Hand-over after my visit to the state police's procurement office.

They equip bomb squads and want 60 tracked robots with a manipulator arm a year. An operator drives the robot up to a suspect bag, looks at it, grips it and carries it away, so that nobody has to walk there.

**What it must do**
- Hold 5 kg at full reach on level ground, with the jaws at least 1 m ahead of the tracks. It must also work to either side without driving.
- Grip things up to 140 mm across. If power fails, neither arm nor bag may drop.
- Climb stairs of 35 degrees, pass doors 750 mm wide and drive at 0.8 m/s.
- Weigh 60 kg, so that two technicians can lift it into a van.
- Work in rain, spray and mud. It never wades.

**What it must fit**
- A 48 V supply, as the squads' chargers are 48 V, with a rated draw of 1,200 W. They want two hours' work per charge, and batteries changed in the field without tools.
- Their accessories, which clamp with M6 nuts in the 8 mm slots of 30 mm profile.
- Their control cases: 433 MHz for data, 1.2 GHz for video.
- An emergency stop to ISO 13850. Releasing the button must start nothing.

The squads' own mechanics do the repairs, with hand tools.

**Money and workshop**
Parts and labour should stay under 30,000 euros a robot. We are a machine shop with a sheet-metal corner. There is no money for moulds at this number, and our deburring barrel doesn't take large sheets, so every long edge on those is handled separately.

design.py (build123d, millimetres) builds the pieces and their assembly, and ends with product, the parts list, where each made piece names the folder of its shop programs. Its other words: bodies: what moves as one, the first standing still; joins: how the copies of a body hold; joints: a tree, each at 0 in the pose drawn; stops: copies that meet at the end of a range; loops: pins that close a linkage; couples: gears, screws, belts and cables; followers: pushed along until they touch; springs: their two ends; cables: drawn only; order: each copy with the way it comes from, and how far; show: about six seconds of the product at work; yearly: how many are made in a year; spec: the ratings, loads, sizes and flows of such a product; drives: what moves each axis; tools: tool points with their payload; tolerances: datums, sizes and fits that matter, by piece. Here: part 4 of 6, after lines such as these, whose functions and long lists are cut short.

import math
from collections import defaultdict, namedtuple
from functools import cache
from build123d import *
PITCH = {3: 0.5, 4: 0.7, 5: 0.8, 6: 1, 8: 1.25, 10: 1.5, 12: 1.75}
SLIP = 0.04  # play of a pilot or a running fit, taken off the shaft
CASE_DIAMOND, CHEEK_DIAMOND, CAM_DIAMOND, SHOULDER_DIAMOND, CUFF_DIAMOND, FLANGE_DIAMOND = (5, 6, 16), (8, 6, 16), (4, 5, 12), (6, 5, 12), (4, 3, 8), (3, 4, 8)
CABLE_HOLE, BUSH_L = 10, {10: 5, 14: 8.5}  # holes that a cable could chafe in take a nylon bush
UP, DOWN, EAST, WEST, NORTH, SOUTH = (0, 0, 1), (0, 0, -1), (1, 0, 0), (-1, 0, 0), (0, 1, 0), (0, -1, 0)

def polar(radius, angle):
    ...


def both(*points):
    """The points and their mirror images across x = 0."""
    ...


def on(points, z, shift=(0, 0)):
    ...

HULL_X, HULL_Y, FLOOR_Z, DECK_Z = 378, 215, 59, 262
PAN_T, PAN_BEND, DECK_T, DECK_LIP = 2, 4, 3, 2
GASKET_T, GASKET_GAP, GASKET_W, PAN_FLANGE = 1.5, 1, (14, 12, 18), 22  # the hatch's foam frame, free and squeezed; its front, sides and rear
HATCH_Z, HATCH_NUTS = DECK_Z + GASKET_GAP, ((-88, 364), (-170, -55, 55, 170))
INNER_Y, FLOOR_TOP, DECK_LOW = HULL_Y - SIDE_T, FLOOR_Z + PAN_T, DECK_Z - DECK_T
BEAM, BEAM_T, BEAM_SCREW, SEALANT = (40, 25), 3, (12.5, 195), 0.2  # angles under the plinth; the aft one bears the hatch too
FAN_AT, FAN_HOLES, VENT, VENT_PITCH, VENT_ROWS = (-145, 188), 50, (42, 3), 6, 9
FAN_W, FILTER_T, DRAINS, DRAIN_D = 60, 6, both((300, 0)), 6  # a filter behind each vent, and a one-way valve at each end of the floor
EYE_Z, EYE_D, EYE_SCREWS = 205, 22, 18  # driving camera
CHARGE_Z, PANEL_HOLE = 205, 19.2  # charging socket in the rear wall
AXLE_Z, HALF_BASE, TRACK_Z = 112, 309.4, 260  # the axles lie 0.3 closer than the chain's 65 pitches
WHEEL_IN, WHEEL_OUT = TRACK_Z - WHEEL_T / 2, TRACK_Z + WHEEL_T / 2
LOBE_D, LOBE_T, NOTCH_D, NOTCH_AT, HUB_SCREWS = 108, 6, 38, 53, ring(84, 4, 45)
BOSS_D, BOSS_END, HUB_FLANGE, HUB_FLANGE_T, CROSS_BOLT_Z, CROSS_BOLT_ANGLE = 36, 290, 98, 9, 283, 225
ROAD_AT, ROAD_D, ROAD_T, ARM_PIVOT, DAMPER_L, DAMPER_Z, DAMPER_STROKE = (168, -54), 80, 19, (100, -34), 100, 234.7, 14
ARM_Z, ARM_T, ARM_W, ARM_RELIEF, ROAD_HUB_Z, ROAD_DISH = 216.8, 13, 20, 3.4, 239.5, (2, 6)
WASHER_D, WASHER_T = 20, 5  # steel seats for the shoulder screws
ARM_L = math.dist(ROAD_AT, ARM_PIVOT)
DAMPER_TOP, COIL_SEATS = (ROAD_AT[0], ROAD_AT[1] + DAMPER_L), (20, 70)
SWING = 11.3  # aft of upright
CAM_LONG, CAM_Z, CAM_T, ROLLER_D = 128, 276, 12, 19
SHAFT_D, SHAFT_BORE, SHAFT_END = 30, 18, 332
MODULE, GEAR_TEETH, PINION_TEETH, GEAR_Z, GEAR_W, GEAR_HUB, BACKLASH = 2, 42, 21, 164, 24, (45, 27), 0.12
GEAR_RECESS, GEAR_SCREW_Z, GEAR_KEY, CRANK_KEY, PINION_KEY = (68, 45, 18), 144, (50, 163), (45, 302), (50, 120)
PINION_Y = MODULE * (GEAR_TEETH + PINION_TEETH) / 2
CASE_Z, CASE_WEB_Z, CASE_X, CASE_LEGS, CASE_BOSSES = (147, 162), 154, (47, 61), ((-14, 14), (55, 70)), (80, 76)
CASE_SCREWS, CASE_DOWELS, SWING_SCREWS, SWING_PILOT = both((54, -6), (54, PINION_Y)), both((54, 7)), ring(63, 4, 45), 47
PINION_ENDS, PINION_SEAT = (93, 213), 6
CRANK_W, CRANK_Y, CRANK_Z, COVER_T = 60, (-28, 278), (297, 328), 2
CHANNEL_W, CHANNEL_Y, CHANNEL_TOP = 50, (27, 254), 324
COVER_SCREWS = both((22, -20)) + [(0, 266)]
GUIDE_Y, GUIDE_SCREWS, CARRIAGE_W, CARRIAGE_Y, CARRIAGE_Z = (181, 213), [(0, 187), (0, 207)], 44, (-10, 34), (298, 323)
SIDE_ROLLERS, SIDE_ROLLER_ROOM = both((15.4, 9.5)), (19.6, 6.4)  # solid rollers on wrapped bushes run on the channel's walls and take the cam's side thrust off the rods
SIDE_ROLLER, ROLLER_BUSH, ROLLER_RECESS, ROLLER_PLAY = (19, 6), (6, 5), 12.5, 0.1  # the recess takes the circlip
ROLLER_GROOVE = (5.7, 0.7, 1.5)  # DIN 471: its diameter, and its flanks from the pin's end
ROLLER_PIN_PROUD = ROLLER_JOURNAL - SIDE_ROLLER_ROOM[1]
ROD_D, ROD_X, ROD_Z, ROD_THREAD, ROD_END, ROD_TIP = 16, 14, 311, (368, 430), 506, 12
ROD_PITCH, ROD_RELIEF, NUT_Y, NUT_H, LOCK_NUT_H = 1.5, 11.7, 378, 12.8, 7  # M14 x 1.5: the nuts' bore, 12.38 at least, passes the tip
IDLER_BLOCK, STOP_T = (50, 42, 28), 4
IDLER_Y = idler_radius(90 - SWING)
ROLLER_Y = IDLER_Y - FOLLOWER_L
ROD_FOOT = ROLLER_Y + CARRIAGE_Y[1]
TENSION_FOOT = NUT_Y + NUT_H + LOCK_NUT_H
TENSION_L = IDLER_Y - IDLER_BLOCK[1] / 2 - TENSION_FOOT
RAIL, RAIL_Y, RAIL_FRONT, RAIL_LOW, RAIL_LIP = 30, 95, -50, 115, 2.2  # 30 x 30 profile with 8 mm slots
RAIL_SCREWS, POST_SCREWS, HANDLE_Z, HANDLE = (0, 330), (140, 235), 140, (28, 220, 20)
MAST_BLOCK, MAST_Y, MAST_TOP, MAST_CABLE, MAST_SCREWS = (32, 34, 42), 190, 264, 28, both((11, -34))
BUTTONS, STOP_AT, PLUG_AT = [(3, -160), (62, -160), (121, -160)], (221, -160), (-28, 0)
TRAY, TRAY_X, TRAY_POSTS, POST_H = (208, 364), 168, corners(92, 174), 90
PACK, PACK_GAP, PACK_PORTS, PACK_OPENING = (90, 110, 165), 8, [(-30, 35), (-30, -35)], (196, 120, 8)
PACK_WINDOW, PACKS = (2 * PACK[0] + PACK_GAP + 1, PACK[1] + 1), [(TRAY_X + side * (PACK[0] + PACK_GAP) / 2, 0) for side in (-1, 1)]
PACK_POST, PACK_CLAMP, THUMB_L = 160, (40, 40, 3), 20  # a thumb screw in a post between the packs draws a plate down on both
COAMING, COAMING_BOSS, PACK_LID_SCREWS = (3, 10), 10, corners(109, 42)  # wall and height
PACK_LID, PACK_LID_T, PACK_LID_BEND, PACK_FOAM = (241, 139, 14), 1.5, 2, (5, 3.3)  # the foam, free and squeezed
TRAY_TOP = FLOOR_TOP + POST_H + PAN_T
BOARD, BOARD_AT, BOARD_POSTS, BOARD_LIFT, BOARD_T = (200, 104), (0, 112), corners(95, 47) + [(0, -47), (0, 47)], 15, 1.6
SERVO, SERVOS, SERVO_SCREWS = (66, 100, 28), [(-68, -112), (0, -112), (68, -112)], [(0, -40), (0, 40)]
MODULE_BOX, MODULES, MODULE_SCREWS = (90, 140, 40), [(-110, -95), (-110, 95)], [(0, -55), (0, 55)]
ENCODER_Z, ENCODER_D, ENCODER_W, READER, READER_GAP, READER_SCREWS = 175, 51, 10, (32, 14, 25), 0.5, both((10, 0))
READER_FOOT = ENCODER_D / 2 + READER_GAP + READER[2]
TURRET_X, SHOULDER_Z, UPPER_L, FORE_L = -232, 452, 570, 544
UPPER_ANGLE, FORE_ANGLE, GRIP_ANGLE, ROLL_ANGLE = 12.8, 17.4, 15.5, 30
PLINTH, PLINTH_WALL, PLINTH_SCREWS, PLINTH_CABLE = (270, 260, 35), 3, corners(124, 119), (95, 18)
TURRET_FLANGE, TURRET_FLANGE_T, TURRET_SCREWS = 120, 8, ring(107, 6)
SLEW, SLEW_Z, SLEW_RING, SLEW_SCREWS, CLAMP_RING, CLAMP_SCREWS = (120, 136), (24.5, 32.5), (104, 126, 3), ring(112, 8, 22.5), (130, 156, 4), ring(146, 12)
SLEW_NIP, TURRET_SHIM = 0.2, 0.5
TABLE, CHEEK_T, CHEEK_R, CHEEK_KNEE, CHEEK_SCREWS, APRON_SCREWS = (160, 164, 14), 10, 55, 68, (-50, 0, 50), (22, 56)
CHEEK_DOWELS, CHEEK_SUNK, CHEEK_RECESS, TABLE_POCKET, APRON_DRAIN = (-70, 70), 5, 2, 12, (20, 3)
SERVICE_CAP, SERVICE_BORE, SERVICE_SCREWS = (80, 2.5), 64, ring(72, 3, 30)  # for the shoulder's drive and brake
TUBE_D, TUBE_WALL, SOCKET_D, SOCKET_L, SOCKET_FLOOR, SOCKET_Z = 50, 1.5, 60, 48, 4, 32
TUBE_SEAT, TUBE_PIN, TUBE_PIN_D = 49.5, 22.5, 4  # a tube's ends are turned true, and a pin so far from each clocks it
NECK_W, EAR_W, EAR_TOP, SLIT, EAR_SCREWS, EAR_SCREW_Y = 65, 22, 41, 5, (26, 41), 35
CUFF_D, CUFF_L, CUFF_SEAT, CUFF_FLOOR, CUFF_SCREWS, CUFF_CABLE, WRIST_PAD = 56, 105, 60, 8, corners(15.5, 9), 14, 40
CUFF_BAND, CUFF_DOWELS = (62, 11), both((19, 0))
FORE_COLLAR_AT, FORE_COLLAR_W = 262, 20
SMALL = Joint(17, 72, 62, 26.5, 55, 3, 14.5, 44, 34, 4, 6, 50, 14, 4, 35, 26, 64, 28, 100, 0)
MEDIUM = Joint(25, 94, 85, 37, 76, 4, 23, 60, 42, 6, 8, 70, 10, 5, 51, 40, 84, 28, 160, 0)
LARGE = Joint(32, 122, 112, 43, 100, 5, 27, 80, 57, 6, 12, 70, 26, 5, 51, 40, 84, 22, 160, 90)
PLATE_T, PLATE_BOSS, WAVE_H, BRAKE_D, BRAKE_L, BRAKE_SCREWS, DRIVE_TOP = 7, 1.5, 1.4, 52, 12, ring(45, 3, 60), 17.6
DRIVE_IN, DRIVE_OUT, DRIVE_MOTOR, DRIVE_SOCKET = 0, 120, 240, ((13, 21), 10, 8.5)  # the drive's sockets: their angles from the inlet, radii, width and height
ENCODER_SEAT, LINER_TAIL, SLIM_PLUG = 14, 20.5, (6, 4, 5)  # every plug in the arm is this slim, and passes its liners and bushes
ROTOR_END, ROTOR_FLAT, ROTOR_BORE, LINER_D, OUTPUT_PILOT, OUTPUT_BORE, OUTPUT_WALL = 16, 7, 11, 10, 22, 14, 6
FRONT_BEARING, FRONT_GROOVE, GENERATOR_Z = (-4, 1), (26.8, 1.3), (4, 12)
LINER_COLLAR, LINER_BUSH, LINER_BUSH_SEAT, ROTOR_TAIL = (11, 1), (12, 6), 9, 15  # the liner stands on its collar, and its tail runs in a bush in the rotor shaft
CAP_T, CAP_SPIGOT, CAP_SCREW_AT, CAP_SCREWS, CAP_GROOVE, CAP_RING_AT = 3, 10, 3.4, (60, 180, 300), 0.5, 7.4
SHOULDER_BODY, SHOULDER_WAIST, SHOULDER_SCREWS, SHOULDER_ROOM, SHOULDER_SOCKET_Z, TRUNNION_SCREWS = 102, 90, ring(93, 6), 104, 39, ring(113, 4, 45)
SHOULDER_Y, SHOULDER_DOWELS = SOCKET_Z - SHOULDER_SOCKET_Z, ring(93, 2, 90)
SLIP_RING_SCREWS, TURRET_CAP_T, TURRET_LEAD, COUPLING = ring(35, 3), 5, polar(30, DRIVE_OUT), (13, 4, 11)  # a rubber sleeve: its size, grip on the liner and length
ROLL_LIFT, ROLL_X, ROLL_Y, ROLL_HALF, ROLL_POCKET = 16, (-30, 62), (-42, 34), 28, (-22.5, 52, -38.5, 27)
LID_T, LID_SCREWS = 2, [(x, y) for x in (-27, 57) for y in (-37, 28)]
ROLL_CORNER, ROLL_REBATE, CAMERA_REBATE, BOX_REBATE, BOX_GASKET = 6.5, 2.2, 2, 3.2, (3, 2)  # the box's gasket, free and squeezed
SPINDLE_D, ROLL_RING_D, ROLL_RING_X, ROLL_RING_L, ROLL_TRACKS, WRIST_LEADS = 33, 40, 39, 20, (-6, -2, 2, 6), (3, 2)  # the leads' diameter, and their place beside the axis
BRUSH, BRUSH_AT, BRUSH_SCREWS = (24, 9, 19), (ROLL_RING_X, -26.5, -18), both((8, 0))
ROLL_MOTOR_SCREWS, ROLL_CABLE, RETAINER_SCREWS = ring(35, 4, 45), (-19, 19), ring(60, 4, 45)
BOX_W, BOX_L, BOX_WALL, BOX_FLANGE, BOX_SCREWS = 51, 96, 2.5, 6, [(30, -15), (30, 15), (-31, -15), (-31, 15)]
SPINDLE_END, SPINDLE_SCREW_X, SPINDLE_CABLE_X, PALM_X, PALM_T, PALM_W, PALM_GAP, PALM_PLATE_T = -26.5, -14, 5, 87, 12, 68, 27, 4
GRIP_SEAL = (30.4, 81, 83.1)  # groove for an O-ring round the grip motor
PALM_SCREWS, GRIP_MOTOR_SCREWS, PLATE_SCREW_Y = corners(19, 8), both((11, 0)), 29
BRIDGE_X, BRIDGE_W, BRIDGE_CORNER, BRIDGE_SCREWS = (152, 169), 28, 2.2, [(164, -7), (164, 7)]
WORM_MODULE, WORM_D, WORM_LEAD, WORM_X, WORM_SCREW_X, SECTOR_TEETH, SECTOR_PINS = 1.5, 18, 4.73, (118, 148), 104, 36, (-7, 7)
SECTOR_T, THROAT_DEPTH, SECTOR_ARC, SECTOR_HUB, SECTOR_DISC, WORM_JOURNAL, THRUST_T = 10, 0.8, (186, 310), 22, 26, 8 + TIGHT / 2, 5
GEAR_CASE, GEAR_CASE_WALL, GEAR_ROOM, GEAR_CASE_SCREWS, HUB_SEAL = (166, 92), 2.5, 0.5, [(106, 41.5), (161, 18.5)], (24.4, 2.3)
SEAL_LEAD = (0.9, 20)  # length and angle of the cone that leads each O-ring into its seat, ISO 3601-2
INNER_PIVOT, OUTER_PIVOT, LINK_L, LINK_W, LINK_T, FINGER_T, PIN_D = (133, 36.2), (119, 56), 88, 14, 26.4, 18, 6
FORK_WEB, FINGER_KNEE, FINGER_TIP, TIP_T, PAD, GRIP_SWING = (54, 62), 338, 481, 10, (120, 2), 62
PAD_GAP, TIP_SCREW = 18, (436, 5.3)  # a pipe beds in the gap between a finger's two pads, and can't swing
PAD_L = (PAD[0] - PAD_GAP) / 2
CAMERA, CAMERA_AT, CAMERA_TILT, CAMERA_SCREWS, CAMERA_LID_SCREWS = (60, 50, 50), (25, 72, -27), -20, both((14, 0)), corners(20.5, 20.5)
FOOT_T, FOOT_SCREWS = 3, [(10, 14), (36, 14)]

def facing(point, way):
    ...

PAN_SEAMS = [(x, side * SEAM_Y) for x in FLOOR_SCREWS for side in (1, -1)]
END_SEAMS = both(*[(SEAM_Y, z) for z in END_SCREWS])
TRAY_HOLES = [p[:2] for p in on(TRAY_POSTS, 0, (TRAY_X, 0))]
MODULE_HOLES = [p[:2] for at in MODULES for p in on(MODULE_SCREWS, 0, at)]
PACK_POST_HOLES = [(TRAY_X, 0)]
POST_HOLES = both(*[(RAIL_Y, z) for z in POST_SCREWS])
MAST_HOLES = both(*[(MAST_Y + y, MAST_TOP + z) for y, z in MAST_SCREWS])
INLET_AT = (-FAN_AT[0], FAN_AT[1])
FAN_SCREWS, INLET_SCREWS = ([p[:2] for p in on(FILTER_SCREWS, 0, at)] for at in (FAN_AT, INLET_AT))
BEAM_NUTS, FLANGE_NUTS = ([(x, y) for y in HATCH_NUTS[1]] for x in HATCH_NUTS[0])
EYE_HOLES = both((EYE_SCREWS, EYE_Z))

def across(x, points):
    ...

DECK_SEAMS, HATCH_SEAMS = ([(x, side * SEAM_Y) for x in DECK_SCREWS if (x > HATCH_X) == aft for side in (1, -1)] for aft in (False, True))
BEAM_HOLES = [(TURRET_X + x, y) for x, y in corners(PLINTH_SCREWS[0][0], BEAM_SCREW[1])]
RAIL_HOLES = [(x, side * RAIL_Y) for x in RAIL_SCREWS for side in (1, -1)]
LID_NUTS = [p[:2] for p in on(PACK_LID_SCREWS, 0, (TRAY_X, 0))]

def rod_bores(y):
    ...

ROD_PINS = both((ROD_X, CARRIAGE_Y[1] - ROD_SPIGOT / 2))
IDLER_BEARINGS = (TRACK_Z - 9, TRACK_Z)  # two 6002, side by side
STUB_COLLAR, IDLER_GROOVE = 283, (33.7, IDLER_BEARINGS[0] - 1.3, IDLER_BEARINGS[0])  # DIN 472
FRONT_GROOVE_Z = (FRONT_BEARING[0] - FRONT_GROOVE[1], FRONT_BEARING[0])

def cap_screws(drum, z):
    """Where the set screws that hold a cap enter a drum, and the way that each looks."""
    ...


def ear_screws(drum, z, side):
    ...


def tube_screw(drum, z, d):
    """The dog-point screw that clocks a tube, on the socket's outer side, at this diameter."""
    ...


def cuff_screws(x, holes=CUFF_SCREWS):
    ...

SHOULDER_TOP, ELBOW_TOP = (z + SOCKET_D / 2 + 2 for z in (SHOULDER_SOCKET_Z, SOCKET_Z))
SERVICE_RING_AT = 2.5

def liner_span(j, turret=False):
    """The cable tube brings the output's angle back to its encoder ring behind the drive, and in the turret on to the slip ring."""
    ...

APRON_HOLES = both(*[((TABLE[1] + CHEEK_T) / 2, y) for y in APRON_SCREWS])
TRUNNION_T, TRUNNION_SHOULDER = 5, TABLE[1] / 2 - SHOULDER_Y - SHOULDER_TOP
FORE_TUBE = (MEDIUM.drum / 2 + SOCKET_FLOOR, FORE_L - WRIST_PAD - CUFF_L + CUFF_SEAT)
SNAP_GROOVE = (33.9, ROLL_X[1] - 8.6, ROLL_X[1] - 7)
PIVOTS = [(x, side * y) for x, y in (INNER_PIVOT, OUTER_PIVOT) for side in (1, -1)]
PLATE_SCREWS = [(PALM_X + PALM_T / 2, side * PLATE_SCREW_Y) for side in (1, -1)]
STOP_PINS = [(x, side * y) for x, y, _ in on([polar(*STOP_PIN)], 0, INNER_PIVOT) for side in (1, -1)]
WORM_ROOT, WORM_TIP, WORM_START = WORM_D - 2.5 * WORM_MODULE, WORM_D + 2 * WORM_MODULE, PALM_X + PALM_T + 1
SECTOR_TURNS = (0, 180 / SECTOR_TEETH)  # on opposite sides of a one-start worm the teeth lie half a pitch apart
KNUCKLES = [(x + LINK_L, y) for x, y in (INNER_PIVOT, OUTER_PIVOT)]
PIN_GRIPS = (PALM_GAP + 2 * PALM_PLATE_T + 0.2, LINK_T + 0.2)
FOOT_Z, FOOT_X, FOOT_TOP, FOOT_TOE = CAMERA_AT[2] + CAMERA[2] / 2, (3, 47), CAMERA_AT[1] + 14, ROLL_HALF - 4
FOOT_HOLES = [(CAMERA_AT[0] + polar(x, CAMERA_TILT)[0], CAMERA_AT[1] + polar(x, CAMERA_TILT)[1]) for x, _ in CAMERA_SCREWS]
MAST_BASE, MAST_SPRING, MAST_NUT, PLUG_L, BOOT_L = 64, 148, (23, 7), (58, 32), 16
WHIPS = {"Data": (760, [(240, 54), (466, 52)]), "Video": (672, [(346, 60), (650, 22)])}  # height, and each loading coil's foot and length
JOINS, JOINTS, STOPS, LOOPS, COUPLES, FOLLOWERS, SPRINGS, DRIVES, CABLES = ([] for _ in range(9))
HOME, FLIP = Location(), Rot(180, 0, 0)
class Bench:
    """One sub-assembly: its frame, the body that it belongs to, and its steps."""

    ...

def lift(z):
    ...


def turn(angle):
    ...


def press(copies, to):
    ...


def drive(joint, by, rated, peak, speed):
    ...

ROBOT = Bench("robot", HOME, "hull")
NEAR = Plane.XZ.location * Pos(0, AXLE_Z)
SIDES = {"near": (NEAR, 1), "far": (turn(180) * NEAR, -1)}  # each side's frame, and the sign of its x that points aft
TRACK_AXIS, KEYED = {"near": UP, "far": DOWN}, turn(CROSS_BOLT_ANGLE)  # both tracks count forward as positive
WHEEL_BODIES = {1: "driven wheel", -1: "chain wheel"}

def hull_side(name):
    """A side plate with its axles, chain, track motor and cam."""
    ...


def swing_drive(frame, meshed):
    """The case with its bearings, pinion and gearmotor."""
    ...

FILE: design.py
def swing_reader(side):
    group = side.part("reader")
    group.fit("Reader bracket", Plane((0, READER_FOOT, INNER_Y), DOWN, NORTH).location)
    group.fit("Swing encoder reader", Plane((0, READER_FOOT, ENCODER_Z), EAST, SOUTH).location, SOUTH, 10)
    group.screw("Button", 4, 10, [(x, READER_FOOT + BEAM_T, ENCODER_Z) for x, _ in READER_SCREWS], NORTH)
    side.mount(group, NORTH, 130)
    side.screw("Button", 6, 10, on(CASE_SCREWS[2:], INNER_Y - BEAM_T), DOWN)


def running_frame():
    """Both sides, joined by the cross shaft."""
    frame = Bench("frame", NEAR, "hull")
    near, far = sides = hull_side("near"), hull_side("far")
    frame.mount(near)
    frame.locators(CASE_DIAMOND, on(CASE_DOWELS, INNER_Y), DOWN, near.plate)
    keyed = -SWING - 90
    cross = frame.part("cross shaft", turn(keyed), "swing arms")
    shaft = cross.fit("Cross shaft")
    cross.key(SHAFT_D, 8, GEAR_KEY, 0)
    gear = cross.fit("Swing gear", lift(GEAR_Z), UP, 200)
    cross.screw("Set", 6, 6, [(0, SHAFT_D / 2 + 6, GEAR_SCREW_Z)], NORTH)
    frame.mount(cross, DOWN, 300)
    group = swing_drive(frame, 180 / PINION_TEETH - 90 - (keyed - 90) * GEAR_TEETH / PINION_TEETH)
    frame.mount(group, DOWN, PINION_ENDS[1] + SHAFT_END + 5)
    press([group.ring], gear)
    frame.screw("Joint", 6, 60, on(CASE_SCREWS, CASE_WEB_Z), DOWN)
    cross.fit("Swing encoder ring", lift(-ENCODER_Z - ENCODER_W / 2), DOWN, 175, to=shaft, by="glue")
    frame.mount(far, DOWN, 300)
    swing_reader(far)
    frame.joint("swing", "hull", "swing arms", axis=DOWN)
    frame.joint("swing pinion", "hull", "swing pinion", (0, PINION_Y, GEAR_Z), DOWN)
    COUPLES.append({"follows": "swing pinion", "drive": "swing", "ratio": -GEAR_TEETH / PINION_TEETH, "between": [group.pinion, gear]})
    drive("swing", group.motor, 160, 240, 25)  # the peak is the slip clutch's setting
    return frame, sides


def rail_place(x, y, z, way):
    """A slot nut under the lips of a rail whose face at this point looks along way."""
    along = EAST if way == DOWN else UP
    return Plane((x, y, z), along, way).location * lift(-RAIL_LIP)


def electrics_tray():
    tray = Bench("tray", Pos(TRAY_X, 0, TRAY_TOP), "hull")
    tray.fit("Tray")
    tray.unit([("Servo drive", Pos(at)) for at in SERVOS], UP, 10)
    tray.screw("Button", 4, 10, [p for at in SERVOS for p in on(SERVO_SCREWS, -PAN_T, at)], DOWN)
    tray.unit([("Board post", Pos(p)) for p in on(BOARD_POSTS, 0, BOARD_AT)], UP, 10)
    tray.screw("Button", 3, 8, on(BOARD_POSTS, -PAN_T, BOARD_AT), DOWN)
    tray.fit("Power board", Pos(*BOARD_AT, BOARD_LIFT), UP, 10)
    tray.screw("Button", 3, 8, on(BOARD_POSTS, BOARD_LIFT + BOARD_T, BOARD_AT), UP)
    return tray


def fit_out_pan():
    wall = HULL_X - PAN_T
    pan = ROBOT.fit("Belly pan")
    ROBOT.clinch(on(FLANGE_NUTS, DECK_LOW - PAN_T), pan)
    ROBOT.unit([("Drain valve", Pos(p)) for p in on(DRAINS, FLOOR_TOP)], DOWN, 6)
    for side in (1, -1):
        rail = ROBOT.part(f"rear rail {side}")
        rail.fit("Rear rail", Pos(HULL_X + RAIL / 2, side * RAIL_Y, RAIL_LOW))
        for x, z, way in [(HULL_X, z, WEST) for z in POST_SCREWS] + [(HULL_X + RAIL, HANDLE_Z, EAST)]:
            rail.fit("Slot nut", rail_place(x, side * RAIL_Y, z, way), UP, HATCH_Z + 10 - z)
        ROBOT.mount(rail, EAST, 10)
        ROBOT.bush(CABLE_HOLE, (HULL_X, side * MAST_Y, MAST_TOP - MAST_CABLE), EAST, pan)
        ROBOT.fit("Antenna block", Pos(HULL_X, side * MAST_Y, MAST_TOP), EAST, 10)
    ROBOT.screw("Button", 6, 10, across(wall, POST_HOLES), WEST, further=PAN_FLANGE + 2)
    ROBOT.screw("Cap", 5, 12, across(wall, MAST_HOLES), WEST, further=PAN_FLANGE + 2)
    ROBOT.fit("Handle", Pos(HULL_X + RAIL, 0, HANDLE_Z), EAST, 10)
    ROBOT.screw("Cap", 6, 16, across(HULL_X + RAIL + 8, both((RAIL_Y, HANDLE_Z))), EAST)
    place = facing((HULL_X, 0, CHARGE_Z), EAST)
    ROBOT.fit("Socket cap", place, EAST, 6, to=panel_fitting(ROBOT, "Charge socket", "Panel nut M19", place, PAN_T, 12))
    ROBOT.unit([("Vent filter", Plane((wall, *at), NORTH, WEST).location) for at in (FAN_AT, INLET_AT)], WEST, 20)
    ROBOT.fit("Fan", Plane((wall - FILTER_T, *FAN_AT), NORTH, WEST).location, WEST, 20)
    ROBOT.screw("Button", 4, 16, across(HULL_X, FAN_SCREWS), EAST)
    ROBOT.screw("Button", 4, 12, across(HULL_X, INLET_SCREWS), EAST)
    ROBOT.unit([("Beam nut", facing(p, WEST)) for p in across(wall - FILTER_T, INLET_SCREWS)], WEST, 10)
    ROBOT.fit("Driving camera", Plane((-wall, 0, EYE_Z), NORTH, WEST).location, path=[[10, 0, 0], [0, 0, 80]])
    ROBOT.screw("Button", 4, 10, across(-HULL_X, EYE_HOLES), WEST)
    ROBOT.unit([(piece, Pos(*at, FLOOR_TOP)) for piece, at in zip(("Computer", "Radio"), MODULES)]
               + [("Tray post", Pos(p)) for p in on(TRAY_HOLES, FLOOR_TOP)] + [("Pack post", Pos(TRAY_X, 0, FLOOR_TOP))], UP, 210)
    ROBOT.screw("Button", 5, 12, on(TRAY_HOLES, FLOOR_Z), DOWN)
    ROBOT.screw("Button", 4, 10, on(MODULE_HOLES + PACK_POST_HOLES, FLOOR_Z), DOWN)
    tray = electrics_tray()
    ROBOT.mount(tray, UP, 130)
    ROBOT.screw("Button", 5, 12, on(TRAY_HOLES, TRAY_TOP), UP)


def road_wheel(side, end):
    name = f"{side.name} {'rear' if end * SIDES[side.name][1] > 0 else 'front'}"
    arm_body, wheel_body, case_body, rod_body = (f"{name} {body}" for body in ("road arm", "road wheel", "damper", "damper rod"))
    pivot, hub, top = ((end * x, y) for x, y in (ARM_PIVOT, ROAD_AT, DAMPER_TOP))
    arm = side.part(f"road arm {end}", Pos(*pivot, ARM_Z) * turn(math.degrees(math.atan2(hub[1] - pivot[1], hub[0] - pivot[0]))), arm_body)
    arm.fit("Bush 10", lift(ARM_RELIEF + 0.8), UP, 20, to=arm.fit("Road arm"))
    side.unit([("Pivot washer", Pos(*at, HULL_Y)) for at in (pivot, top)], UP, 20)
    side.mount(arm, UP, 80)
    side.fit("Shoulder screw 10", Pos(*pivot, HULL_Y + WASHER_T), UP, 70)
    side.fit("Damper post", Pos(*top, HULL_Y + WASHER_T), UP, 20)
    upright = Pos(*hub, DAMPER_Z) * Rot(-90, 0, 0)
    case, rod, coil = side.unit([("Damper body", upright, case_body), ("Damper rod", upright, rod_body), ("Damper spring", upright * lift(COIL_SEATS[0]), case_body)], UP, 80)
    side.fit("Shoulder screw 20", Pos(*top, HULL_Y + WASHER_T), UP, 45)
    wheel = side.fit("Road wheel", Pos(hub), UP, 60, wheel_body)
    side.fit("Shoulder screw 40", Pos(*hub, ARM_Z + ARM_T), UP, 60, arm_body)
    start = math.atan2(ROAD_AT[1] - ARM_PIVOT[1], ROAD_AT[0] - ARM_PIVOT[0])
    reach = math.dist(ARM_PIVOT, DAMPER_TOP)
    bump = math.degrees(math.atan2(DAMPER_TOP[1] - ARM_PIVOT[1], DAMPER_TOP[0] - ARM_PIVOT[0]) - start
                        - math.acos((reach**2 + ARM_L**2 - (DAMPER_L - DAMPER_STROKE) ** 2) / (2 * reach * ARM_L)))
    side.joint(arm_body, "hull", arm_body, (*pivot, ARM_Z), (0, 0, end), range=[0, round(bump, 2)])
    side.joint(wheel_body, arm_body, wheel_body, (*hub, TRACK_Z), TRACK_AXIS[side.name])
    side.joint(case_body, "hull", case_body, (*top, DAMPER_Z))
    side.joint(rod_body, case_body, rod_body, (*hub, DAMPER_Z), NORTH, "slide", range=[0, DAMPER_STROKE])
    LOOPS.append({"between": [rod_body, arm_body], "at": side.point(*hub, DAMPER_Z), "axis": side.way(UP)})
    STOPS.extend({"joint": arm_body, "at": at, "between": [rod, case]} for at in (0, round(bump, 2)))
    SPRINGS.append({"copy": coil, "from": [rod_body, side.point(hub[0], hub[1] + COIL_SEATS[0], DAMPER_Z)], "to": [case_body, side.point(hub[0], hub[1] + COIL_SEATS[1], DAMPER_Z)]})
    return wheel_body, wheel


def main_wheel(side, end):
    body, phase = f"{side.name} {WHEEL_BODIES[end]}", 0 if end * SIDES[side.name][1] > 0 else 180
    group = side.part(f"wheel {end}", Pos(end * HALF_BASE, 0), body)
    group.fit("Wheel hub", KEYED)
    wheel = group.fit("Wheel", lift(TRACK_Z) * turn(phase), UP, 45)
    group.fit("Hub plate", lift(WHEEL_OUT), UP, 25)
    group.screw("Hub", 5, 35, on(HUB_SCREWS, WHEEL_OUT + LOBE_T), UP)
    side.mount(group, UP, 55)
    outward = (*polar(1, CROSS_BOLT_ANGLE), 0)
    foot, head = ((end * HALF_BASE + r * outward[0], r * outward[1], CROSS_BOLT_Z) for r in (BOSS_D / 2 - 2, BOSS_D / 2 + 10))
    side.fit("Bolt sleeve", facing(foot, outward), outward, 10, body)
    side.screw("Cap", 6, 50, [head], outward, body)
    return wheel


def idler_group(crank, name):
    """The idler on its stub axle and block."""
    group, body = crank.part("idler", Pos(0, IDLER_Y), f"{name} idler"), f"{name} tensioner"
    hub = group.fit("Idler hub")
    core = group.part("axle")  # the bearings are pressed on the stub first, then into the hub by their outer rings
    stub = core.fit("Stub axle", body=body)
    press([core.bearing(6002, lift(z), DOWN, 26, hub, body) for z in reversed(IDLER_BEARINGS)], stub)
    core.fit("Circlip 15", lift(IDLER_BEARINGS[0] - 1.05), DOWN, 8, body)
    group.mount(core, DOWN, CRANK_Z[0] + 25 - IDLER_BEARINGS[0])
    group.fit("Bore circlip 32", lift(IDLER_GROOVE[1] + 0.05), DOWN, 8)
    group.idler = group.fit("Idler", lift(TRACK_Z), DOWN, 30)
    group.screw("Sunk", 5, 25, on(HUB_SCREWS, WHEEL_IN), DOWN)
    group.block = group.fit("Idler block", HOME, UP, 20, body)
    group.bushes = [group.fit("Bush 12", facing(p, way) * lift(-15), way, 20, body, to=group.block) for way in (SOUTH, NORTH) for p in rod_bores(way[1] * IDLER_BLOCK[1] / 2)]
    return group


def carriage_group(crank, name):
    group = crank.part("carriage", Pos(0, ROLLER_Y), f"{name} follower")
    group.block = group.fit("Carriage")
    (low, high), count = CARRIAGE_Z, 0
    for x, y in SIDE_ROLLERS:
        group.fit("Roller pin", Pos(x, y, low - ROLLER_PIN_PROUD), UP, 27, to=group.block)
        for z, way in ((low, DOWN), (high, UP)):
            count += 1
            body, end = f"{name} side roller {count}", facing((x, y, z), way)
            roller = group.part(f"roller {count}", end * lift(ROLLER_PLAY - SIDE_ROLLER_ROOM[1]), body)
            tyre = roller.fit("Side roller")
            roller.fit("Bush 6", HOME, DOWN, 8, to=tyre)
            group.mount(roller, way, 17)
            group.fit("Circlip 6", end * lift(ROLLER_PIN_PROUD - ROLLER_GROOVE[2] + 0.05), way, 8)
            roller.joint(body, group.body, body, (0, 0, ROLLER_BUSH[1] / 2))
    return group


def swing_arm(side):
    name, aft = side.name, SIDES[side.name][1]
    follower, tensioner, rolling = f"{name} follower", f"{name} tensioner", f"{name} cam roller"
    crank = side.part("crank", turn(-aft * SWING), "swing arms")
    beam = crank.fit("Crank")
    for p in rod_bores(CRANK_Y[1]):
        crank.fit("Bush 16", facing(p, SOUTH), NORTH, 25, to=beam)
    guide = crank.part("guide")
    holder = guide.fit("Rod guide")
    for p in rod_bores(GUIDE_Y[1]):
        guide.fit("Bush 16", facing(p, SOUTH), NORTH, 25, to=holder)
    crank.mount(guide, DOWN, 30)
    crank.screw("Hub", 4, 12, on(GUIDE_SCREWS, CRANK_Z[1]), UP)
    carriage = carriage_group(crank, name)
    crank.mount(carriage, DOWN, 30)
    rods = crank.unit([("Slide rod", Plane(p, UP, NORTH).location, follower) for p in rod_bores(ROD_FOOT)], NORTH, 225)
    for pin, rod in zip(carriage.dowels(4, 20, on(ROD_PINS, CARRIAGE_Z[0]), DOWN, 23, carriage.block), rods):
        press([pin], rod)
    crank.fit("Crank cover", lift(CRANK_Z[0] - COVER_T), DOWN, 12)
    crank.screw("Sunk", 3, 8, on(COVER_SCREWS, CRANK_Z[0] - COVER_T), DOWN)
    face = Pos(0, ROLLER_Y, CAM_Z + CAM_T + 0.5)
    _, roller = crank.unit([("Cam roller stud", face, follower), ("Cam roller", face, rolling)], DOWN, 25)
    crank.unit([("Tension nut", facing(p, NORTH), follower) for p in rod_bores(NUT_Y)], NORTH, 135)
    crank.unit([("Lock nut", facing(p, NORTH), follower) for p in rod_bores(NUT_Y + NUT_H)], NORTH, 120)
    coils = crank.unit([("Tension spring", facing(p, NORTH), follower) for p in rod_bores(TENSION_FOOT)], NORTH, 115)
    idler = idler_group(crank, name)
    crank.mount(idler, NORTH, 140)
    crank.fit("Rod stop", Plane((0, ROD_END, ROD_Z), EAST, NORTH).location, NORTH, 60, follower)
    crank.screw("Cap", 6, 16, rod_bores(ROD_END + STOP_T), NORTH, follower)
    side.key(SHAFT_D, 8, CRANK_KEY, -aft * SWING - 90, "swing arms", slid=SHAFT_END - CAM_Z)
    side.mount(crank, UP, 90)
    side.fit("Circlip 30", lift(CRANK_Z[1] + 0.05), UP, 8, "swing arms")
    slide = [round(y - ROLLER_Y, 3) for y in (CHANNEL_Y[0] - CARRIAGE_Y[0], GUIDE_Y[0] - CARRIAGE_Y[1])]
    give = [round(ROD_THREAD[1] + IDLER_BLOCK[1] / 2 - IDLER_Y, 3), 0]  # outward, the track ends it
    crank.joint(follower, "swing arms", follower, (0, ROLLER_Y, ROD_Z), NORTH, "slide", range=slide)
    crank.joint(rolling, follower, rolling, (0, ROLLER_Y, CAM_Z))
    crank.joint(tensioner, follower, tensioner, (0, IDLER_Y, ROD_Z), NORTH, "slide", range=give)
    crank.joint(f"{name} idler", tensioner, f"{name} idler", (0, IDLER_Y, TRACK_Z), TRACK_AXIS[name])
    FOLLOWERS.append({"joint": follower, "between": [roller, side.cam], "toward": -1})  # the track's pull holds the roller on the cam, not a spring on this joint
    STOPS.append({"joint": tensioner, "at": give[0], "between": [idler.bushes[0], rods[0]]})
    for coil, foot in zip(coils, rod_bores(TENSION_FOOT)):
        SPRINGS.append({"copy": coil, "from": [follower, crank.point(*foot)], "to": [tensioner, crank.point(foot[0], foot[1] + TENSION_L, ROD_Z)]})
    return idler.idler


def running_gear(side):
    """What is hung on the outside of one side, once the hull stands."""
    wheels = [main_wheel(side, end) for end in (1, -1)]
    idler = swing_arm(side)
    track = ROBOT.fit("Track", NEAR * lift(SIDES[side.name][1] * TRACK_Z), in_place="wound")
    COUPLES.append({"follows": f"{side.name} idler", "drive": f"{side.name} track", "between": [idler, wheels[0]], "belt": track})
    for (joint, roller), wheel, axle_joint in zip(side.road_wheels, wheels, ("track", "chain")):
        COUPLES.append({"follows": joint, "drive": f"{side.name} {axle_joint}", "between": [roller, wheel], "belt": track})
    STOPS.append({"joint": f"{side.name} tensioner", "at": 0, "between": [idler, track]})


def arm_joint(name, j, size, frame, housing, fixed, moving, clocked):
    """A housing with motor, brake, two encoders, drive and reducer; clocked turns the output to its link."""
    bench, rotating, motor = Bench(name, frame, fixed), f"{name} rotor", f"{j.stator}x{j.stack}"
    bench.j, bench.output, bench.rear = j, bench.view(clocked, moving), bench.view(lift(j.brake_z) * turn(j.inlet))
    bench.case, rear = bench.fit(housing), bench.rear
    front = bench.bearing(6803, lift(FRONT_BEARING[0]), DOWN, 5 - j.end, bench.case, rotating)
    bench.fit("Bore snap ring", lift(FRONT_GROOVE_Z[0] + 0.05), DOWN, -j.end)
    stator = bench.fit(f"Stator {motor}", HOME, DOWN, -j.end, to=bench.case, by="glue")
    spinning = bench.part("rotor", body=rotating)
    shaft = spinning.fit(f"{size} rotor shaft")
    rotor = spinning.fit(f"Rotor {motor}", HOME, DOWN, 65, to=shaft, by="glue")
    spinning.fit("Liner bush", lift(j.brake_z - ROTOR_TAIL + LINER_BUSH_SEAT - LINER_BUSH[1]), DOWN, LINER_BUSH_SEAT + 2, to=shaft)
    bench.mount(spinning, DOWN, 15 - j.end)
    _, back = bench.unit([("Bearing 6803 outer", lift(j.plate_z - 5)), ("Bearing 6803 inner", lift(j.plate_z - 5), rotating)], DOWN, 40)
    press([front, back], shaft)
    bench.fit("Wave washer", lift(j.plate_z - 5 - WAVE_H), DOWN, 40)
    rear.fit("Small bearing plate" if j is SMALL else "Large bearing plate", lift(PLATE_T) * turn(DRIVE_MOTOR), DOWN, 40)
    bench.screw("Sunk", 3, 12, on(j.plate_screws, j.brake_z), DOWN)
    rear.unit([("Brake",), ("Brake disc", turn(-j.inlet), rotating)], DOWN, 32)
    rear.fit("Encoder ring", lift(-15), DOWN, 20, rotating, to=shaft)
    rear.fit("Joint drive", HOME, DOWN, 20)
    rear.screw("Cap", 3, 25, on(BRAKE_SCREWS, -DRIVE_TOP), DOWN)
    bench.fit("Generator spacer", HOME, UP, 15, rotating)
    _, output, generator = bench.unit([(f"Reducer {j.size} housing",), (f"Reducer {j.size} output", clocked, moving), (f"Reducer {j.size} generator", HOME, rotating)], UP, 30)
    bench.screw("Joint", j.screw, {3: 20, 4: 30, 5: 35}[j.screw], on(j.screws, j.grip), UP)
    bench.liner = bench.fit(f"{name.title()} liner", HOME, UP, 125, moving, to=output, by="glue")
    rear.fit("Output encoder ring", lift(-LINER_TAIL), DOWN, 12, moving, to=bench.liner)
    press([generator], shaft)
    bench.motor = [stator, rotor]
    COUPLES.append({"follows": rotating, "drive": name, "ratio": -j.ratio, "between": [generator, output], "unit": True})
    return bench


def arm_axis(bench, axis, rated, peak, speed, **words):
    bench.joint(bench.name, bench.body, bench.output.body, axis=axis, **words)
    bench.joint(f"{bench.name} rotor", bench.body, f"{bench.name} rotor", axis=axis)
    drive(bench.name, bench.motor, rated, peak, speed)


def close_drum(bench, piece, j, z, way, sealed=True):
    """A cap, held by three set screws; those in the weather have an O-ring."""
    lid = bench.part(f"cap {way[2]}", lift(z) * (FLIP if way == UP else HOME))
    cover = lid.fit(piece)
    if sealed:
        lid.fit(f"O-ring {j.room}", lift(CAP_RING_AT), UP, 10)
    bench.mount(lid, way, 12)
    length = (j.drum - j.room) // 2
    for point, outward in cap_screws(j.drum - 2 * CAP_GROOVE - SLIP, z - way[2] * CAP_SCREW_AT):
        bench.screw("Set", 3, length, [point], outward)
    return cover


def output_link(bench, piece, place, travel, locators=(), shim=0):
    """Its pilot centres it on the reducer's output, and a diamond pin clocks it; all its pins are pressed in on the bench."""
    j, group = bench.j, bench.output.part("link")
    link = group.fit(piece, place)
    group.diamond(FLANGE_DIAMOND, (*j.flange_dowel, j.length + shim), (0, 0, j.length + shim), DOWN, link)
    for points, way in locators:
        group.locators(CHEEK_DIAMOND, points, way, link)
    bench.output.mount(group, UP, travel)
    return link


def bolt_output(bench, link=None):
    j = bench.j
    if link:
        bench.output.bush(OUTPUT_BORE, (0, 0, j.length + OUTPUT_WALL), UP, link)
    bench.output.screw("Joint", j.flange_screw, 16, on(j.flange_screws, j.length + OUTPUT_WALL), UP)


def along_socket(z):
    return lift(z) * Rot(0, 90, 0)


def clamp_tube(bench, tube, housing, drum, z, side):
    way = (0, 0, -side)
    bench.fit("Dog screw", facing(tube_screw(drum, z, TUBE_SEAT + 10), way), way, 9)
    bench.screw("Joint", 5, 20, ear_screws(drum, z, side), UP)
    JOINS.append([housing, tube, "clamp"])


def panel_fitting(bench, piece, nut, place, wall, behind):
    """A socket or button from the front, its nut from behind."""
    out = tuple((place * lift(1)).position - place.position)
    fitting = bench.fit(piece, place, out, behind + 2)
    bench.fit(nut, place * lift(-wall) * FLIP, tuple(-c for c in out), behind)
    return fitting

def hatch_group():
    hatch = Bench("hatch", lift(HATCH_Z), "hull")
    sheet = hatch.fit("Hatch", lift(-HATCH_Z))
    hatch.clinch(on(LID_NUTS, -DECK_T), sheet)
    hatch.fit("Coaming", Pos(TRAY_X, 0), UP, 10, to=sheet, by="glue")
    for side in (1, -1):
        rail = hatch.part(f"rail {side}", Pos(0, side * RAIL_Y))
        rail.fit("Deck rail", Plane((HULL_X, 0, RAIL / 2), NORTH, WEST).location)
        for x in RAIL_SCREWS:
            rail.fit("Slot nut", rail_place(x, 0, 0, DOWN), EAST, HULL_X + 10 - x)
        rail.fit("Rail corner", Pos(HULL_X + RAIL / 2, 0, RAIL / 2) * Rot(90, 0, 0), EAST, 10)
        rail.screw("Cap", 6, 20, [(HULL_X + 6, 0, RAIL / 2)], EAST)
        rail.screw("Button", 6, 8, [(HULL_X + RAIL / 2, 1.5 - RAIL / 2, RAIL / 2)], SOUTH)
        hatch.mount(rail, UP, 10)
    hatch.screw("Button", 6, 10, on(RAIL_HOLES, -DECK_T), DOWN)
    for at, piece in zip(BUTTONS, ("Push button", "Reset button", "Push button")):
        panel_fitting(hatch, piece, "Panel nut M19", Pos(at), DECK_T, 34)
    hatch.unit([("Stop button", Pos(STOP_AT)), ("Stop button head", Pos(STOP_AT))], UP, 45)
    hatch.fit("Panel nut M22", Pos(*STOP_AT, -DECK_T) * FLIP, DOWN, 42)
    socket = panel_fitting(hatch, "Deck socket", "Panel nut M19", Pos(PLUG_AT), DECK_T, 12)
    hatch.fit("Deck plug", Pos(PLUG_AT), UP, 12, to=socket, by="snap")
    return hatch


def load_packs():
    """They go in last, and come out without tools."""
    ROBOT.unit([("Battery", Pos(*at, FLOOR_TOP)) for at in PACKS], UP, 210)
    clamp = Pos(TRAY_X, 0, FLOOR_TOP + PACK[2])
    ROBOT.fit("Pack clamp", clamp, UP, 70)
    ROBOT.fit("Thumb screw", clamp * lift(PACK_CLAMP[2]), UP, 90)
    lid = ROBOT.part("battery lid", Pos(TRAY_X, 0, HATCH_Z + COAMING[1] + PACK_FOAM[1]))
    lid.fit("Lid foam", lift(-PACK_FOAM[0]), DOWN, 10, to=lid.fit("Battery lid"), by="glue")
    ROBOT.mount(lid, UP, 40)
    lid.unit([("Thumb screw", Pos(p)) for p in on(PACK_LID_SCREWS, PACK_LID_T)], UP, THUMB_L + 1)


def slewing_bearing(turret):
    group = turret.part("slewing bearing")
    hub = group.fit("Slew ring", body="turntable")
    _, inner = group.unit([("Slewing bearing outer", lift(SLEW_Z[0])), ("Slewing bearing inner", lift(SLEW_Z[0]), "turntable")], UP, 15)
    press([inner], hub)
    turret.mount(group, UP, 20)
    turret.fit("Clamp ring", lift(SLEW_Z[1]), UP, 10)
    turret.screw("Sunk", 4, 10, on(CLAMP_SCREWS, SLEW_Z[1] + CLAMP_RING[2]), UP)


def deck_group():
    deck = Bench("deck", lift(DECK_Z), "hull")
    deck.fit("Deck", lift(-DECK_Z))
    aft, _ = (deck.fit("Deck beam", Pos(x - BEAM_SCREW[0], 0, -DECK_T) * FLIP, DOWN, 10) for x, _ in BEAM_HOLES[:2])
    deck.clinch(on(BEAM_NUTS, -DECK_T - BEAM_T), aft)
    deck.screw("Sunk", 4, 10, on(BEAM_HOLES, 0), UP)
    deck.unit([("Beam nut", facing(p, DOWN)) for p in on(BEAM_HOLES, -DECK_T - BEAM_T)], DOWN, 10)
    turret = arm_joint("turret", MEDIUM, "Medium", Pos(TURRET_X, 0, DECK_Z), "Turret housing", "hull", "turntable", HOME)
    floor = MEDIUM.end - TURRET_CAP_T
    coupling = turret.fit("Slip ring coupling", lift(liner_span(MEDIUM, True)[0]), DOWN, 12, "turntable", to=turret.liner)
    turret.bush(CABLE_HOLE, (*TURRET_LEAD, floor), DOWN, close_drum(turret, "Turret cap", MEDIUM, MEDIUM.end, DOWN, sealed=False))
    _, rotor = turret.unit([("Slip ring", lift(floor)), ("Slip ring rotor", lift(floor), "turntable")], DOWN, 20)
    press([rotor], coupling)
    turret.screw("Cap", 3, 8, on(SLIP_RING_SCREWS, floor - 2.5), DOWN)
    turret.fit("Plinth", HOME, UP, 45)
    turret.screw("Cap", 5, 20, on(TURRET_SCREWS, -TURRET_FLANGE_T), DOWN)
    turret.fit("Grommet", facing((PLINTH[0] / 2, 0, PLINTH_CABLE[1]), EAST), EAST, 10)
    slewing_bearing(turret)
    deck.mount(turret, UP, 105)
    deck.screw("Button", 6, 16, on(PLINTH_SCREWS, -DECK_T - BEAM_T, (TURRET_X, 0)), DOWN)
    arm_axis(turret, UP, 60, 120, 20)
    return deck, turret


def pedestal(turret):
    """The turntable, the cheeks and the shoulder between them."""
    table, half = turret.output, TABLE[1] / 2
    table.fit("Turret shim", lift(MEDIUM.length), UP, 10)
    pins = [([(x, side * half, MEDIUM.length + TABLE[2] / 2) for x in CHEEK_DOWELS], (0, side, 0)) for side in (-1, 1)]
    plate = output_link(turret, "Turntable", lift(MEDIUM.length), 10, pins, TURRET_SHIM)
    bolt_output(turret)
    table.screw("Joint", 4, 16, on(SLEW_SCREWS, MEDIUM.length + OUTPUT_WALL), UP)
    table.fit("Cable seal", lift(MEDIUM.length + TABLE[2] - BUSH_L[OUTPUT_BORE]), UP, 12, to=plate)
    frame = Plane((TURRET_X, SHOULDER_Y, SHOULDER_Z), EAST, NORTH).location
    shoulder = arm_joint("shoulder", LARGE, "Large", frame, "Shoulder housing", "turntable", "upper arm", turn(-UPPER_ANGLE))
    upper = shoulder.output
    upper.drum = output_link(shoulder, "Shoulder drum", HOME, 50)
    bolt_output(shoulder, upper.drum)
    shoulder.bush(CABLE_HOLE, (0, LARGE.room / 2 + BUSH_L[CABLE_HOLE], LARGE.cable_z), NORTH, shoulder.case)
    for sunk in (8, 0):
        upper.bush(CABLE_HOLE, (LARGE.drum / 2 + SOCKET_FLOOR, 0, LARGE.length + OUTPUT_WALL + 6), EAST, upper.drum, sunk)
    journal = upper.part("trunnion", lift(SHOULDER_TOP), "turntable")
    journal.floating(6805, lift(TRUNNION_SHOULDER), UP, 10, journal.fit("Trunnion", body="upper arm"), "upper arm")
    upper.mount(journal, UP, 10)
    upper.screw("Sunk", 4, 12, on(TRUNNION_SCREWS, SHOULDER_TOP + TRUNNION_T), UP)
    shoulder.locators(SHOULDER_DIAMOND, on(SHOULDER_DOWELS, LARGE.end), DOWN, shoulder.case)
    shoulder.face = LARGE.end + CHEEK_RECESS - CHEEK_T
    shoulder.fit("Motor cheek", lift(LARGE.end + CHEEK_RECESS) * FLIP, DOWN, 12)
    shoulder.screw("Joint", 5, 16, on(SHOULDER_SCREWS, shoulder.face + CHEEK_SUNK - 1), DOWN)
    table.mount(shoulder, SOUTH, 30)
    for side in (-1, 1):
        if side > 0:
            table.fit("Bearing cheek", Plane((0, half, SHOULDER_Z - DECK_Z), WEST, NORTH).location, NORTH, 20)
        table.screw("Joint", 6, 16, [(x, side * (half + CHEEK_T - CHEEK_SUNK), MEDIUM.length + TABLE[2] / 2) for x in CHEEK_SCREWS], (0, side, 0))
    for side in (1, -1):
        table.fit("Apron", Plane((side * TABLE[0] / 2, 0, MEDIUM.length), (0, side, 0), (side, 0, 0)).location, (side, 0, 0), 10)
        table.screw("Button", 3, 8, [(side * (TABLE[0] / 2 + LID_T), y, MEDIUM.length + z) for y, z in APRON_HOLES], (side, 0, 0))
    arm_axis(shoulder, DOWN, 150, 260, 15, range=[-10, 170])
    return shoulder


def roll_spindle(roll, housing):
    """The spindle in its two bearings; x runs along the fingers, which open along y."""
    hand, axial = roll.part("gripper", Rot(90 + ROLL_ANGLE, 0, 0), "palm"), Plane.YZ.location
    spindle = hand.fit("Spindle", axial)
    hand.fit("O-ring 28", axial * lift(sum(GRIP_SEAL[1:]) / 2), EAST, 10)
    fixed = hand.view(Rot(-90 - ROLL_ANGLE, 0, 0) * axial, roll.body)
    fixed.fit("Roll retainer", lift(ROLL_X[1]), DOWN, 95)
    front = fixed.bearing(6807, lift(ROLL_X[1] - 7), DOWN, 92, housing, "palm")
    hand.fit("Snap ring", axial * lift(SNAP_GROOVE[1] + 0.05), WEST, 85)
    hand.fit("Roll slip ring", axial * lift(ROLL_RING_X), WEST, 80, to=spindle, by="glue")
    hand.bush(CABLE_HOLE, (SPINDLE_CABLE_X, SPINDLE_D / 2, 0), NORTH, spindle)
    press([front], spindle)
    fixed.floating(6704, lift(SPINDLE_END), DOWN, 10, spindle, "palm")
    roll.mount(hand, EAST, 95)
    fixed.screw("Sunk", 3, 8, on(RETAINER_SCREWS, ROLL_X[1] + LID_T), UP)
    hand.screw("Set", 5, 6, [(SPINDLE_SCREW_X, 13.5, 0)], NORTH)
    roll.fit("Roll brushes", Pos(BRUSH_AT), UP, 50)
    roll.screw("Cap", 3, 25, on(BRUSH_SCREWS, BRUSH_AT[2] + BRUSH[2], BRUSH_AT), UP)
    return hand


JAWS = {"left": HOME, "right": FLIP}


def worm_wheels(hand):
    """The sectors are set in mesh, the case closes round them, and the inner links are pinned to their hubs."""
    levers = {name: hand.view(place * Pos(INNER_PIVOT), f"{name} inner link") for name, place in JAWS.items()}
    sectors = [lever.fit(f"{name.title()} sector", turn(-phase), NORTH, 40) for (name, lever), phase in zip(levers.items(), SECTOR_TURNS)]
    halves = [hand.view(place) for place in (FLIP, HOME)]
    for half in halves:
        half.unit([("O-ring 22", Pos(p)) for p in on(PIVOTS[:2], (SECTOR_T + HUB_SEAL[1] + SEAL_LEAD[0]) / 2)], UP, 10)
        half.fit("Gear case", HOME, UP, 30)
    for half in halves:
        half.screw("Sunk", 3, 16, on(GEAR_CASE_SCREWS, FINGER_T / 2), UP)
    for lever, sector in zip(levers.values(), sectors):
        fork = lever.fit("Grip link", HOME, NORTH, 30)
        for x in SECTOR_PINS:
            press([sector, fork], lever.fit("Dowel 5x26", Pos(x, 0, -13), UP, 28))
    return sectors


def gripper(hand):
    """Palm, worm drive and fingers, built on the spindle."""
    axial, outer = Plane.YZ.location, PALM_GAP / 2 + PALM_PLATE_T
    group = hand.part("palm")
    palm = group.fit("Palm", axial * lift(PALM_X))
    seated, _ = group.unit([("Thrust bearing seat", axial * lift(WORM_START - THRUST_T)), ("Thrust bearing washer", axial * lift(WORM_START - 2), "worm")], EAST, 16)
    press([seated], palm)
    motor = group.unit([("Grip motor", axial * lift(PALM_X)), ("Grip motor shaft", axial * lift(PALM_X) * turn(90), "worm")], WEST, 25)
    group.screw("Sunk", 3, 16, across(PALM_X + PALM_T, GRIP_MOTOR_SCREWS), EAST)
    hand.mount(group, EAST, 78)
    hand.screw("Cap", 4, 12, across(PALM_X + PALM_T - 6, PALM_SCREWS), EAST)
    bridge, core = hand.part("bridge"), hand.part("worm")
    holder, worm = bridge.fit("Bridge"), core.fit("Worm", axial, body="worm")
    press([core.bearing(708, axial * lift(BRIDGE_X[0]), EAST, 10, holder, "worm")], worm)
    bridge.mount(core, WEST, 10)
    hand.mount(bridge, EAST, 15)
    hand.screw("Set", 4, 4, [(WORM_SCREW_X, 0, 6.5)], UP, "worm")
    sectors, plates = worm_wheels(hand), []
    for way, z in ((DOWN, -outer), (UP, PALM_GAP / 2)):
        plates.append(hand.fit("Palm plate", lift(z), way, 20))
        hand.screw("Button", 5, 12, on(PLATE_SCREWS, way[2] * outer), way)
        hand.screw("Button", 4, 12, on(BRIDGE_SCREWS, way[2] * outer), way)
    for (name, place), sector in zip(JAWS.items(), sectors):
        jaw, inner, link, finger = hand.view(place), f"{name} inner link", f"{name} outer link", f"{name} finger"
        axis = "grip" if name == "left" else inner
        stop = jaw.fit("Stop pin", Pos(*STOP_PINS[0], -outer), UP, 2 * outer + 2)
        press(plates, stop)
        jaw.fit("Grip link", Pos(OUTER_PIVOT), NORTH, 20, link)
        digit = jaw.part(finger, body=finger)
        bone, top = digit.fit("Finger"), UP if name == "left" else DOWN
        for x in (FINGER_TIP, FINGER_TIP - PAD_L - PAD_GAP):
            digit.fit("Finger pad", Pos(x, PAD[1]) * Rot(90, 0, 0), SOUTH, 5, to=bone, by="glue")
        digit.screw("Cap", 3, 12, on([TIP_SCREW], top[2] * TIP_T / 2), top)
        jaw.mount(digit, EAST, 30)
        for piece, grip, points, body in (("Palm pin", PIN_GRIPS[0], (INNER_PIVOT, OUTER_PIVOT), "palm"), ("Finger pin", PIN_GRIPS[1], KNUCKLES, finger)):
            for x, y in points:
                at = Pos(x, y * (1 if name == "left" else -1), grip / 2 - 0.1)
                hand.fit(piece, at, UP, grip + 4, body)
                hand.fit("E-clip", at * lift(-grip - 0.75), EAST, 9, body)
        jaw.joint(axis, "palm", inner, (*INNER_PIVOT, 0), **({"range": [0, GRIP_SWING]} if name == "left" else {}))
        jaw.joint(link, "palm", link, (*OUTER_PIVOT, 0))
        jaw.joint(finger, inner, finger, (*KNUCKLES[0], 0))
        if name == "left":
            STOPS.append({"joint": axis, "at": GRIP_SWING, "between": [sector, stop]})
        LOOPS.append({"between": [link, finger], "at": jaw.point(*KNUCKLES[1], 0), "axis": jaw.way(UP)})
        COUPLES.append({"follows": "worm", "drive": axis, "ratio": -SECTOR_TEETH, "between": [worm, sector]} if name == "left"
                       else {"follows": axis, "drive": "worm", "ratio": -1 / SECTOR_TEETH, "between": [sector, worm]})
    hand.joint("worm", "palm", "worm", (WORM_X[0], 0, 0), EAST)
    drive("grip", motor, 26, 36, 10)  # its brake holds the worm, which may not lock itself


def camera_plug(bench, place, socket, way):
    shell, _ = bench.unit([("Camera plug", place), ("Camera plug boot", place * lift(PLUG_L[1]))], way, 10)
    JOINS.append([shell, socket, "snap"])


def camera_group(roll):
    long, place = CAMERA[0], Pos(CAMERA_AT) * turn(CAMERA_TILT) * Rot(0, 90, 0)
    camera = roll.part("camera", place)
    camera.fit("Camera case")
    socket = panel_fitting(camera, "Camera socket", "Panel nut M12", lift(-long / 2) * FLIP, 3, long)
    lid = camera.part("lid", lift(long / 2))
    lid.fit("Camera gasket", lift(-GASKET_T), DOWN, 10, to=lid.fit("Camera lid"), by="glue")
    lid.fit("Wrist camera", Pos(2, 0), DOWN, 10)
    lid.fit("Panel nut M16", Pos(2, 0, FOOT_T), UP, 8)
    camera.mount(lid, UP, 35)
    camera.screw("Button", 3, 8, on(CAMERA_LID_SCREWS, long / 2 + FOOT_T), UP)
    camera_plug(camera, lift(-long / 2) * FLIP, socket, DOWN)
    foot = camera.view(place.inverse())
    foot.fit("Camera foot", HOME, UP, 10)
    foot.screw("Button", 4, 10, on(FOOT_HOLES, FOOT_Z + FOOT_T), UP)
    return camera


def wrist_end(wrist):
    """Roll housing, roll motor, gripper and camera, on the wrist's output."""
    middle = Pos(0, ROLL_LIFT, SMALL.length + ROLL_HALF)
    roll, housing = wrist.output.view(middle), output_link(wrist, "Roll housing", middle, 10)
    floor = SMALL.length + OUTPUT_WALL
    wrist.output.screw("Hub", SMALL.flange_screw, 12, on(SMALL.flange_screws, floor), UP)
    wrist.output.fit("Wrist seal", lift(SMALL.length - 1), UP, 12, to=housing)  # it stops short of the liner's collar
    roll.bush(CABLE_HOLE, (ROLL_X[0], *ROLL_CABLE), WEST, housing)
    roll.bush(CABLE_HOLE, (ROLL_X[0] + 2 * BUSH_L[CABLE_HOLE], *ROLL_CABLE), EAST, housing)
    back = Plane.YZ.offset(ROLL_X[0]).location
    motor = roll.unit([("Roll motor", back), ("Roll motor shaft", back * turn(90 + ROLL_ANGLE), "palm")], WEST, 30)
    roll.screw("Cap", 3, 12, across(ROLL_POCKET[0], ROLL_MOTOR_SCREWS), EAST)
    hand = roll_spindle(roll, housing)
    gripper(hand)
    lid = roll.part("roll lid", lift(ROLL_HALF))
    lid.fit("Roll gasket", lift(-GASKET_T), DOWN, 10, to=lid.fit("Roll lid"), by="glue")
    roll.mount(lid, UP, 10)
    roll.screw("Button", 3, 8, on(LID_SCREWS, ROLL_HALF + LID_T), UP)
    box = roll.part("box", Plane((ROLL_X[0], 0, 0), NORTH, WEST).location)
    box.fit("Box gasket", lift(BOX_GASKET[1] - BOX_GASKET[0]), DOWN, 10, to=box.fit("Motor box"), by="glue")
    socket = panel_fitting(box, "Camera socket", "Panel nut M12", lift(BOX_L), BOX_WALL, BOX_L)
    camera_plug(box, lift(BOX_L), socket, UP)
    roll.mount(box, WEST, 80)
    roll.screw("Button", 3, 12, across(ROLL_X[0] - BOX_FLANGE, BOX_SCREWS), WEST)
    camera = camera_group(roll)
    roll.mount(camera, NORTH, 30)
    roll.screw("Button", 4, 10, [(x, ROLL_Y[1] + FOOT_T, z) for x, z in FOOT_SCREWS], NORTH)
    roll.joint("wrist roll", roll.body, "palm", axis=EAST, range=[-180, 180])
    drive("wrist roll", motor, 10, 20, 60)
    return roll, hand, box, camera


def arm_links(shoulder):
    upper = shoulder.output
    tube = upper.fit("Upper tube", along_socket(SHOULDER_SOCKET_Z), EAST, 50)
    clamp_tube(upper, tube, upper.drum, LARGE.drum, SHOULDER_SOCKET_Z, -1)
    frame = upper.frame * Pos(UPPER_L, 0, -SHOULDER_Y) * Rot(0, 180, 0)
    elbow = arm_joint("elbow", MEDIUM, "Medium", frame, "Elbow housing", "upper arm", "forearm", turn(-UPPER_ANGLE - FORE_ANGLE))
    fore = elbow.output
    drum = output_link(elbow, "Elbow drum", HOME, 45)
    bolt_output(elbow, drum)
    elbow.bush(CABLE_HOLE, (MEDIUM.drum / 2 + SOCKET_FLOOR, 0, MEDIUM.cable_z), EAST, elbow.case)
    fore.bush(CABLE_HOLE, (MEDIUM.drum / 2 + SOCKET_FLOOR, 0, MEDIUM.length + OUTPUT_WALL + 6), EAST, drum)
    upper.mount(elbow, EAST, 50)
    clamp_tube(elbow, tube, elbow.case, MEDIUM.drum, -SOCKET_Z, 1)
    arm_axis(elbow, DOWN, 75, 120, 20, range=[-10, 200])
    frame = fore.frame * Pos(FORE_L, 0) * Rot(0, 180, 0)
    wrist = arm_joint("wrist", SMALL, "Small", frame, "Wrist housing", "forearm", "wrist", turn(180 - GRIP_ANGLE - FORE_ANGLE))
    wrist.locators(CUFF_DIAMOND, cuff_screws(WRIST_PAD, CUFF_DOWELS), EAST, wrist.case)
    cuff = wrist.fit("Cuff", Plane.YZ.offset(WRIST_PAD).location * Pos(0, -SOCKET_Z), EAST, 10)
    wrist.screw("Cap", 4, 12, cuff_screws(WRIST_PAD + CUFF_FLOOR - 2), EAST)
    wrist.bush(CABLE_HOLE, (WRIST_PAD + CUFF_FLOOR - 2, 0, -SOCKET_Z - CUFF_CABLE), EAST, cuff)
    limb = wrist.view(frame.inverse() * fore.frame)
    tube = limb.fit("Fore tube", along_socket(SOCKET_Z), WEST, CUFF_SEAT + 5, to=cuff, by="glue")
    limb.dowels(TUBE_PIN_D, 8, [(FORE_TUBE[1] - TUBE_PIN, 0, SOCKET_Z - CUFF_D / 2)], DOWN, 8, cuff)
    limb.fit("Fore collar", Plane((FORE_COLLAR_AT, 0, SOCKET_Z), SOUTH, EAST).location, WEST, FORE_COLLAR_AT - 30, to=tube, by="clamp")
    limb.screw("Cap", 5, 20, [(FORE_COLLAR_AT, -EAR_SCREW_Y, SOCKET_Z + EAR_W / 2)], UP)
    fore.mount(wrist, EAST, 50)
    clamp_tube(fore, tube, drum, MEDIUM.drum, SOCKET_Z, -1)
    straight = round(GRIP_ANGLE + FORE_ANGLE)
    arm_axis(wrist, UP, 27, 37, 30, range=[straight - 90, straight + 90])
    return elbow, wrist


def close_arm():
    """The caps go on last, when the harness is drawn through and plugged in."""
    lid = SHOULDER.part("cap", lift(SHOULDER.face + SERVICE_CAP[1]) * turn(60))
    lid.fit("Shoulder cap")
    lid.fit(f"O-ring {SERVICE_BORE}", lift(SERVICE_RING_AT), UP, 10)
    SHOULDER.mount(lid, DOWN, 12)
    lid.screw("Sunk", 3, 8, on(SERVICE_SCREWS, -SERVICE_CAP[1]), DOWN)
    close_drum(ELBOW, "Elbow cap", MEDIUM, MEDIUM.end, DOWN)
    close_drum(ELBOW.output, "Elbow cap", MEDIUM, ELBOW_TOP, UP)
    close_drum(WRIST, "Wrist cap", SMALL, SMALL.end, DOWN)


def antennas():
    for (kind, (_, coils)), side in zip(WHIPS.items(), (-1, 1)):
        foot = Pos(HULL_X + MAST_BLOCK[0] / 2, side * MAST_Y, MAST_TOP)
        ROBOT.unit([(f"{kind} {part}", foot) for part in ("antenna base", "antenna collar", "whip")] + [(f"{kind} coil {k}", foot * lift(z)) for k, (z, _) in enumerate(coils, 1)], UP, 20)


# The seams of pan, side plates, beams, deck, plinth and cam blocks, and the screws through them, are bedded in polyurethane sealant
# The gear case's parting and ends, the wrist's flange, and the sockets and lens barrel at the wrist get a sealant that stays soft
fit_out_pan()
FRAME, FLANKS = running_frame()
ROBOT.mount(FRAME, UP, 220)
ROBOT.screw("Button", 4, 10, on(PAN_SEAMS, FLOOR_Z), DOWN)
for way in (EAST, WEST):
    ROBOT.screw("Button", 4, 10, across(way[0] * HULL_X, END_SEAMS), way)
DECK, TURRET = deck_group()
ROBOT.mount(DECK, UP, 110)
ROBOT.fit("Hatch gasket", HOME, UP, 10)
ROBOT.mount(hatch_group(), UP, 50)
ROBOT.screw("Sunk", 4, 12, on(DECK_SEAMS, DECK_Z) + on(HATCH_SEAMS, HATCH_Z), UP)
ROBOT.screw("Sunk", 4, 10, on(BEAM_NUTS + FLANGE_NUTS, HATCH_Z), UP)
load_packs()
for flank in FLANKS:
    running_gear(flank)
SHOULDER = pedestal(TURRET)
ELBOW, WRIST = arm_links(SHOULDER)
ROLL, HAND, BOX, WRIST_CAMERA = wrist_end(WRIST)
close_arm()
antennas()


# ---- Pieces
BLUE, BLACK, SILVER, STEEL, DARK = "#1c3f94 anodised aluminium", "#16171b anodised aluminium", "aluminium", "steel", "blackened steel"
ALU, SHEET, STRONG, PROFILE = (f"aluminium {grade}" for grade in ("6061-T6", "5052-H32", "7075-T6", "6063-T6"))
ALLOY, STAINLESS, ACETAL = "alloy steel 42CrMo4", "stainless steel 303", "acetal (POM)"


def thread(d, start, end, male=False, pitch=None):
    return {"male": male, "d": d, "pitch": pitch or PITCH[d], "from": list(start), "to": list(end)}


def axial(d, z0, z1, male=False, pitch=None):
    return thread(d, (0, 0, z0), (0, 0, z1), male, pitch)


def tapped(d, points, z0, z1):
    return [thread(d, (x, y, z0), (x, y, z1)) for x, y in points]
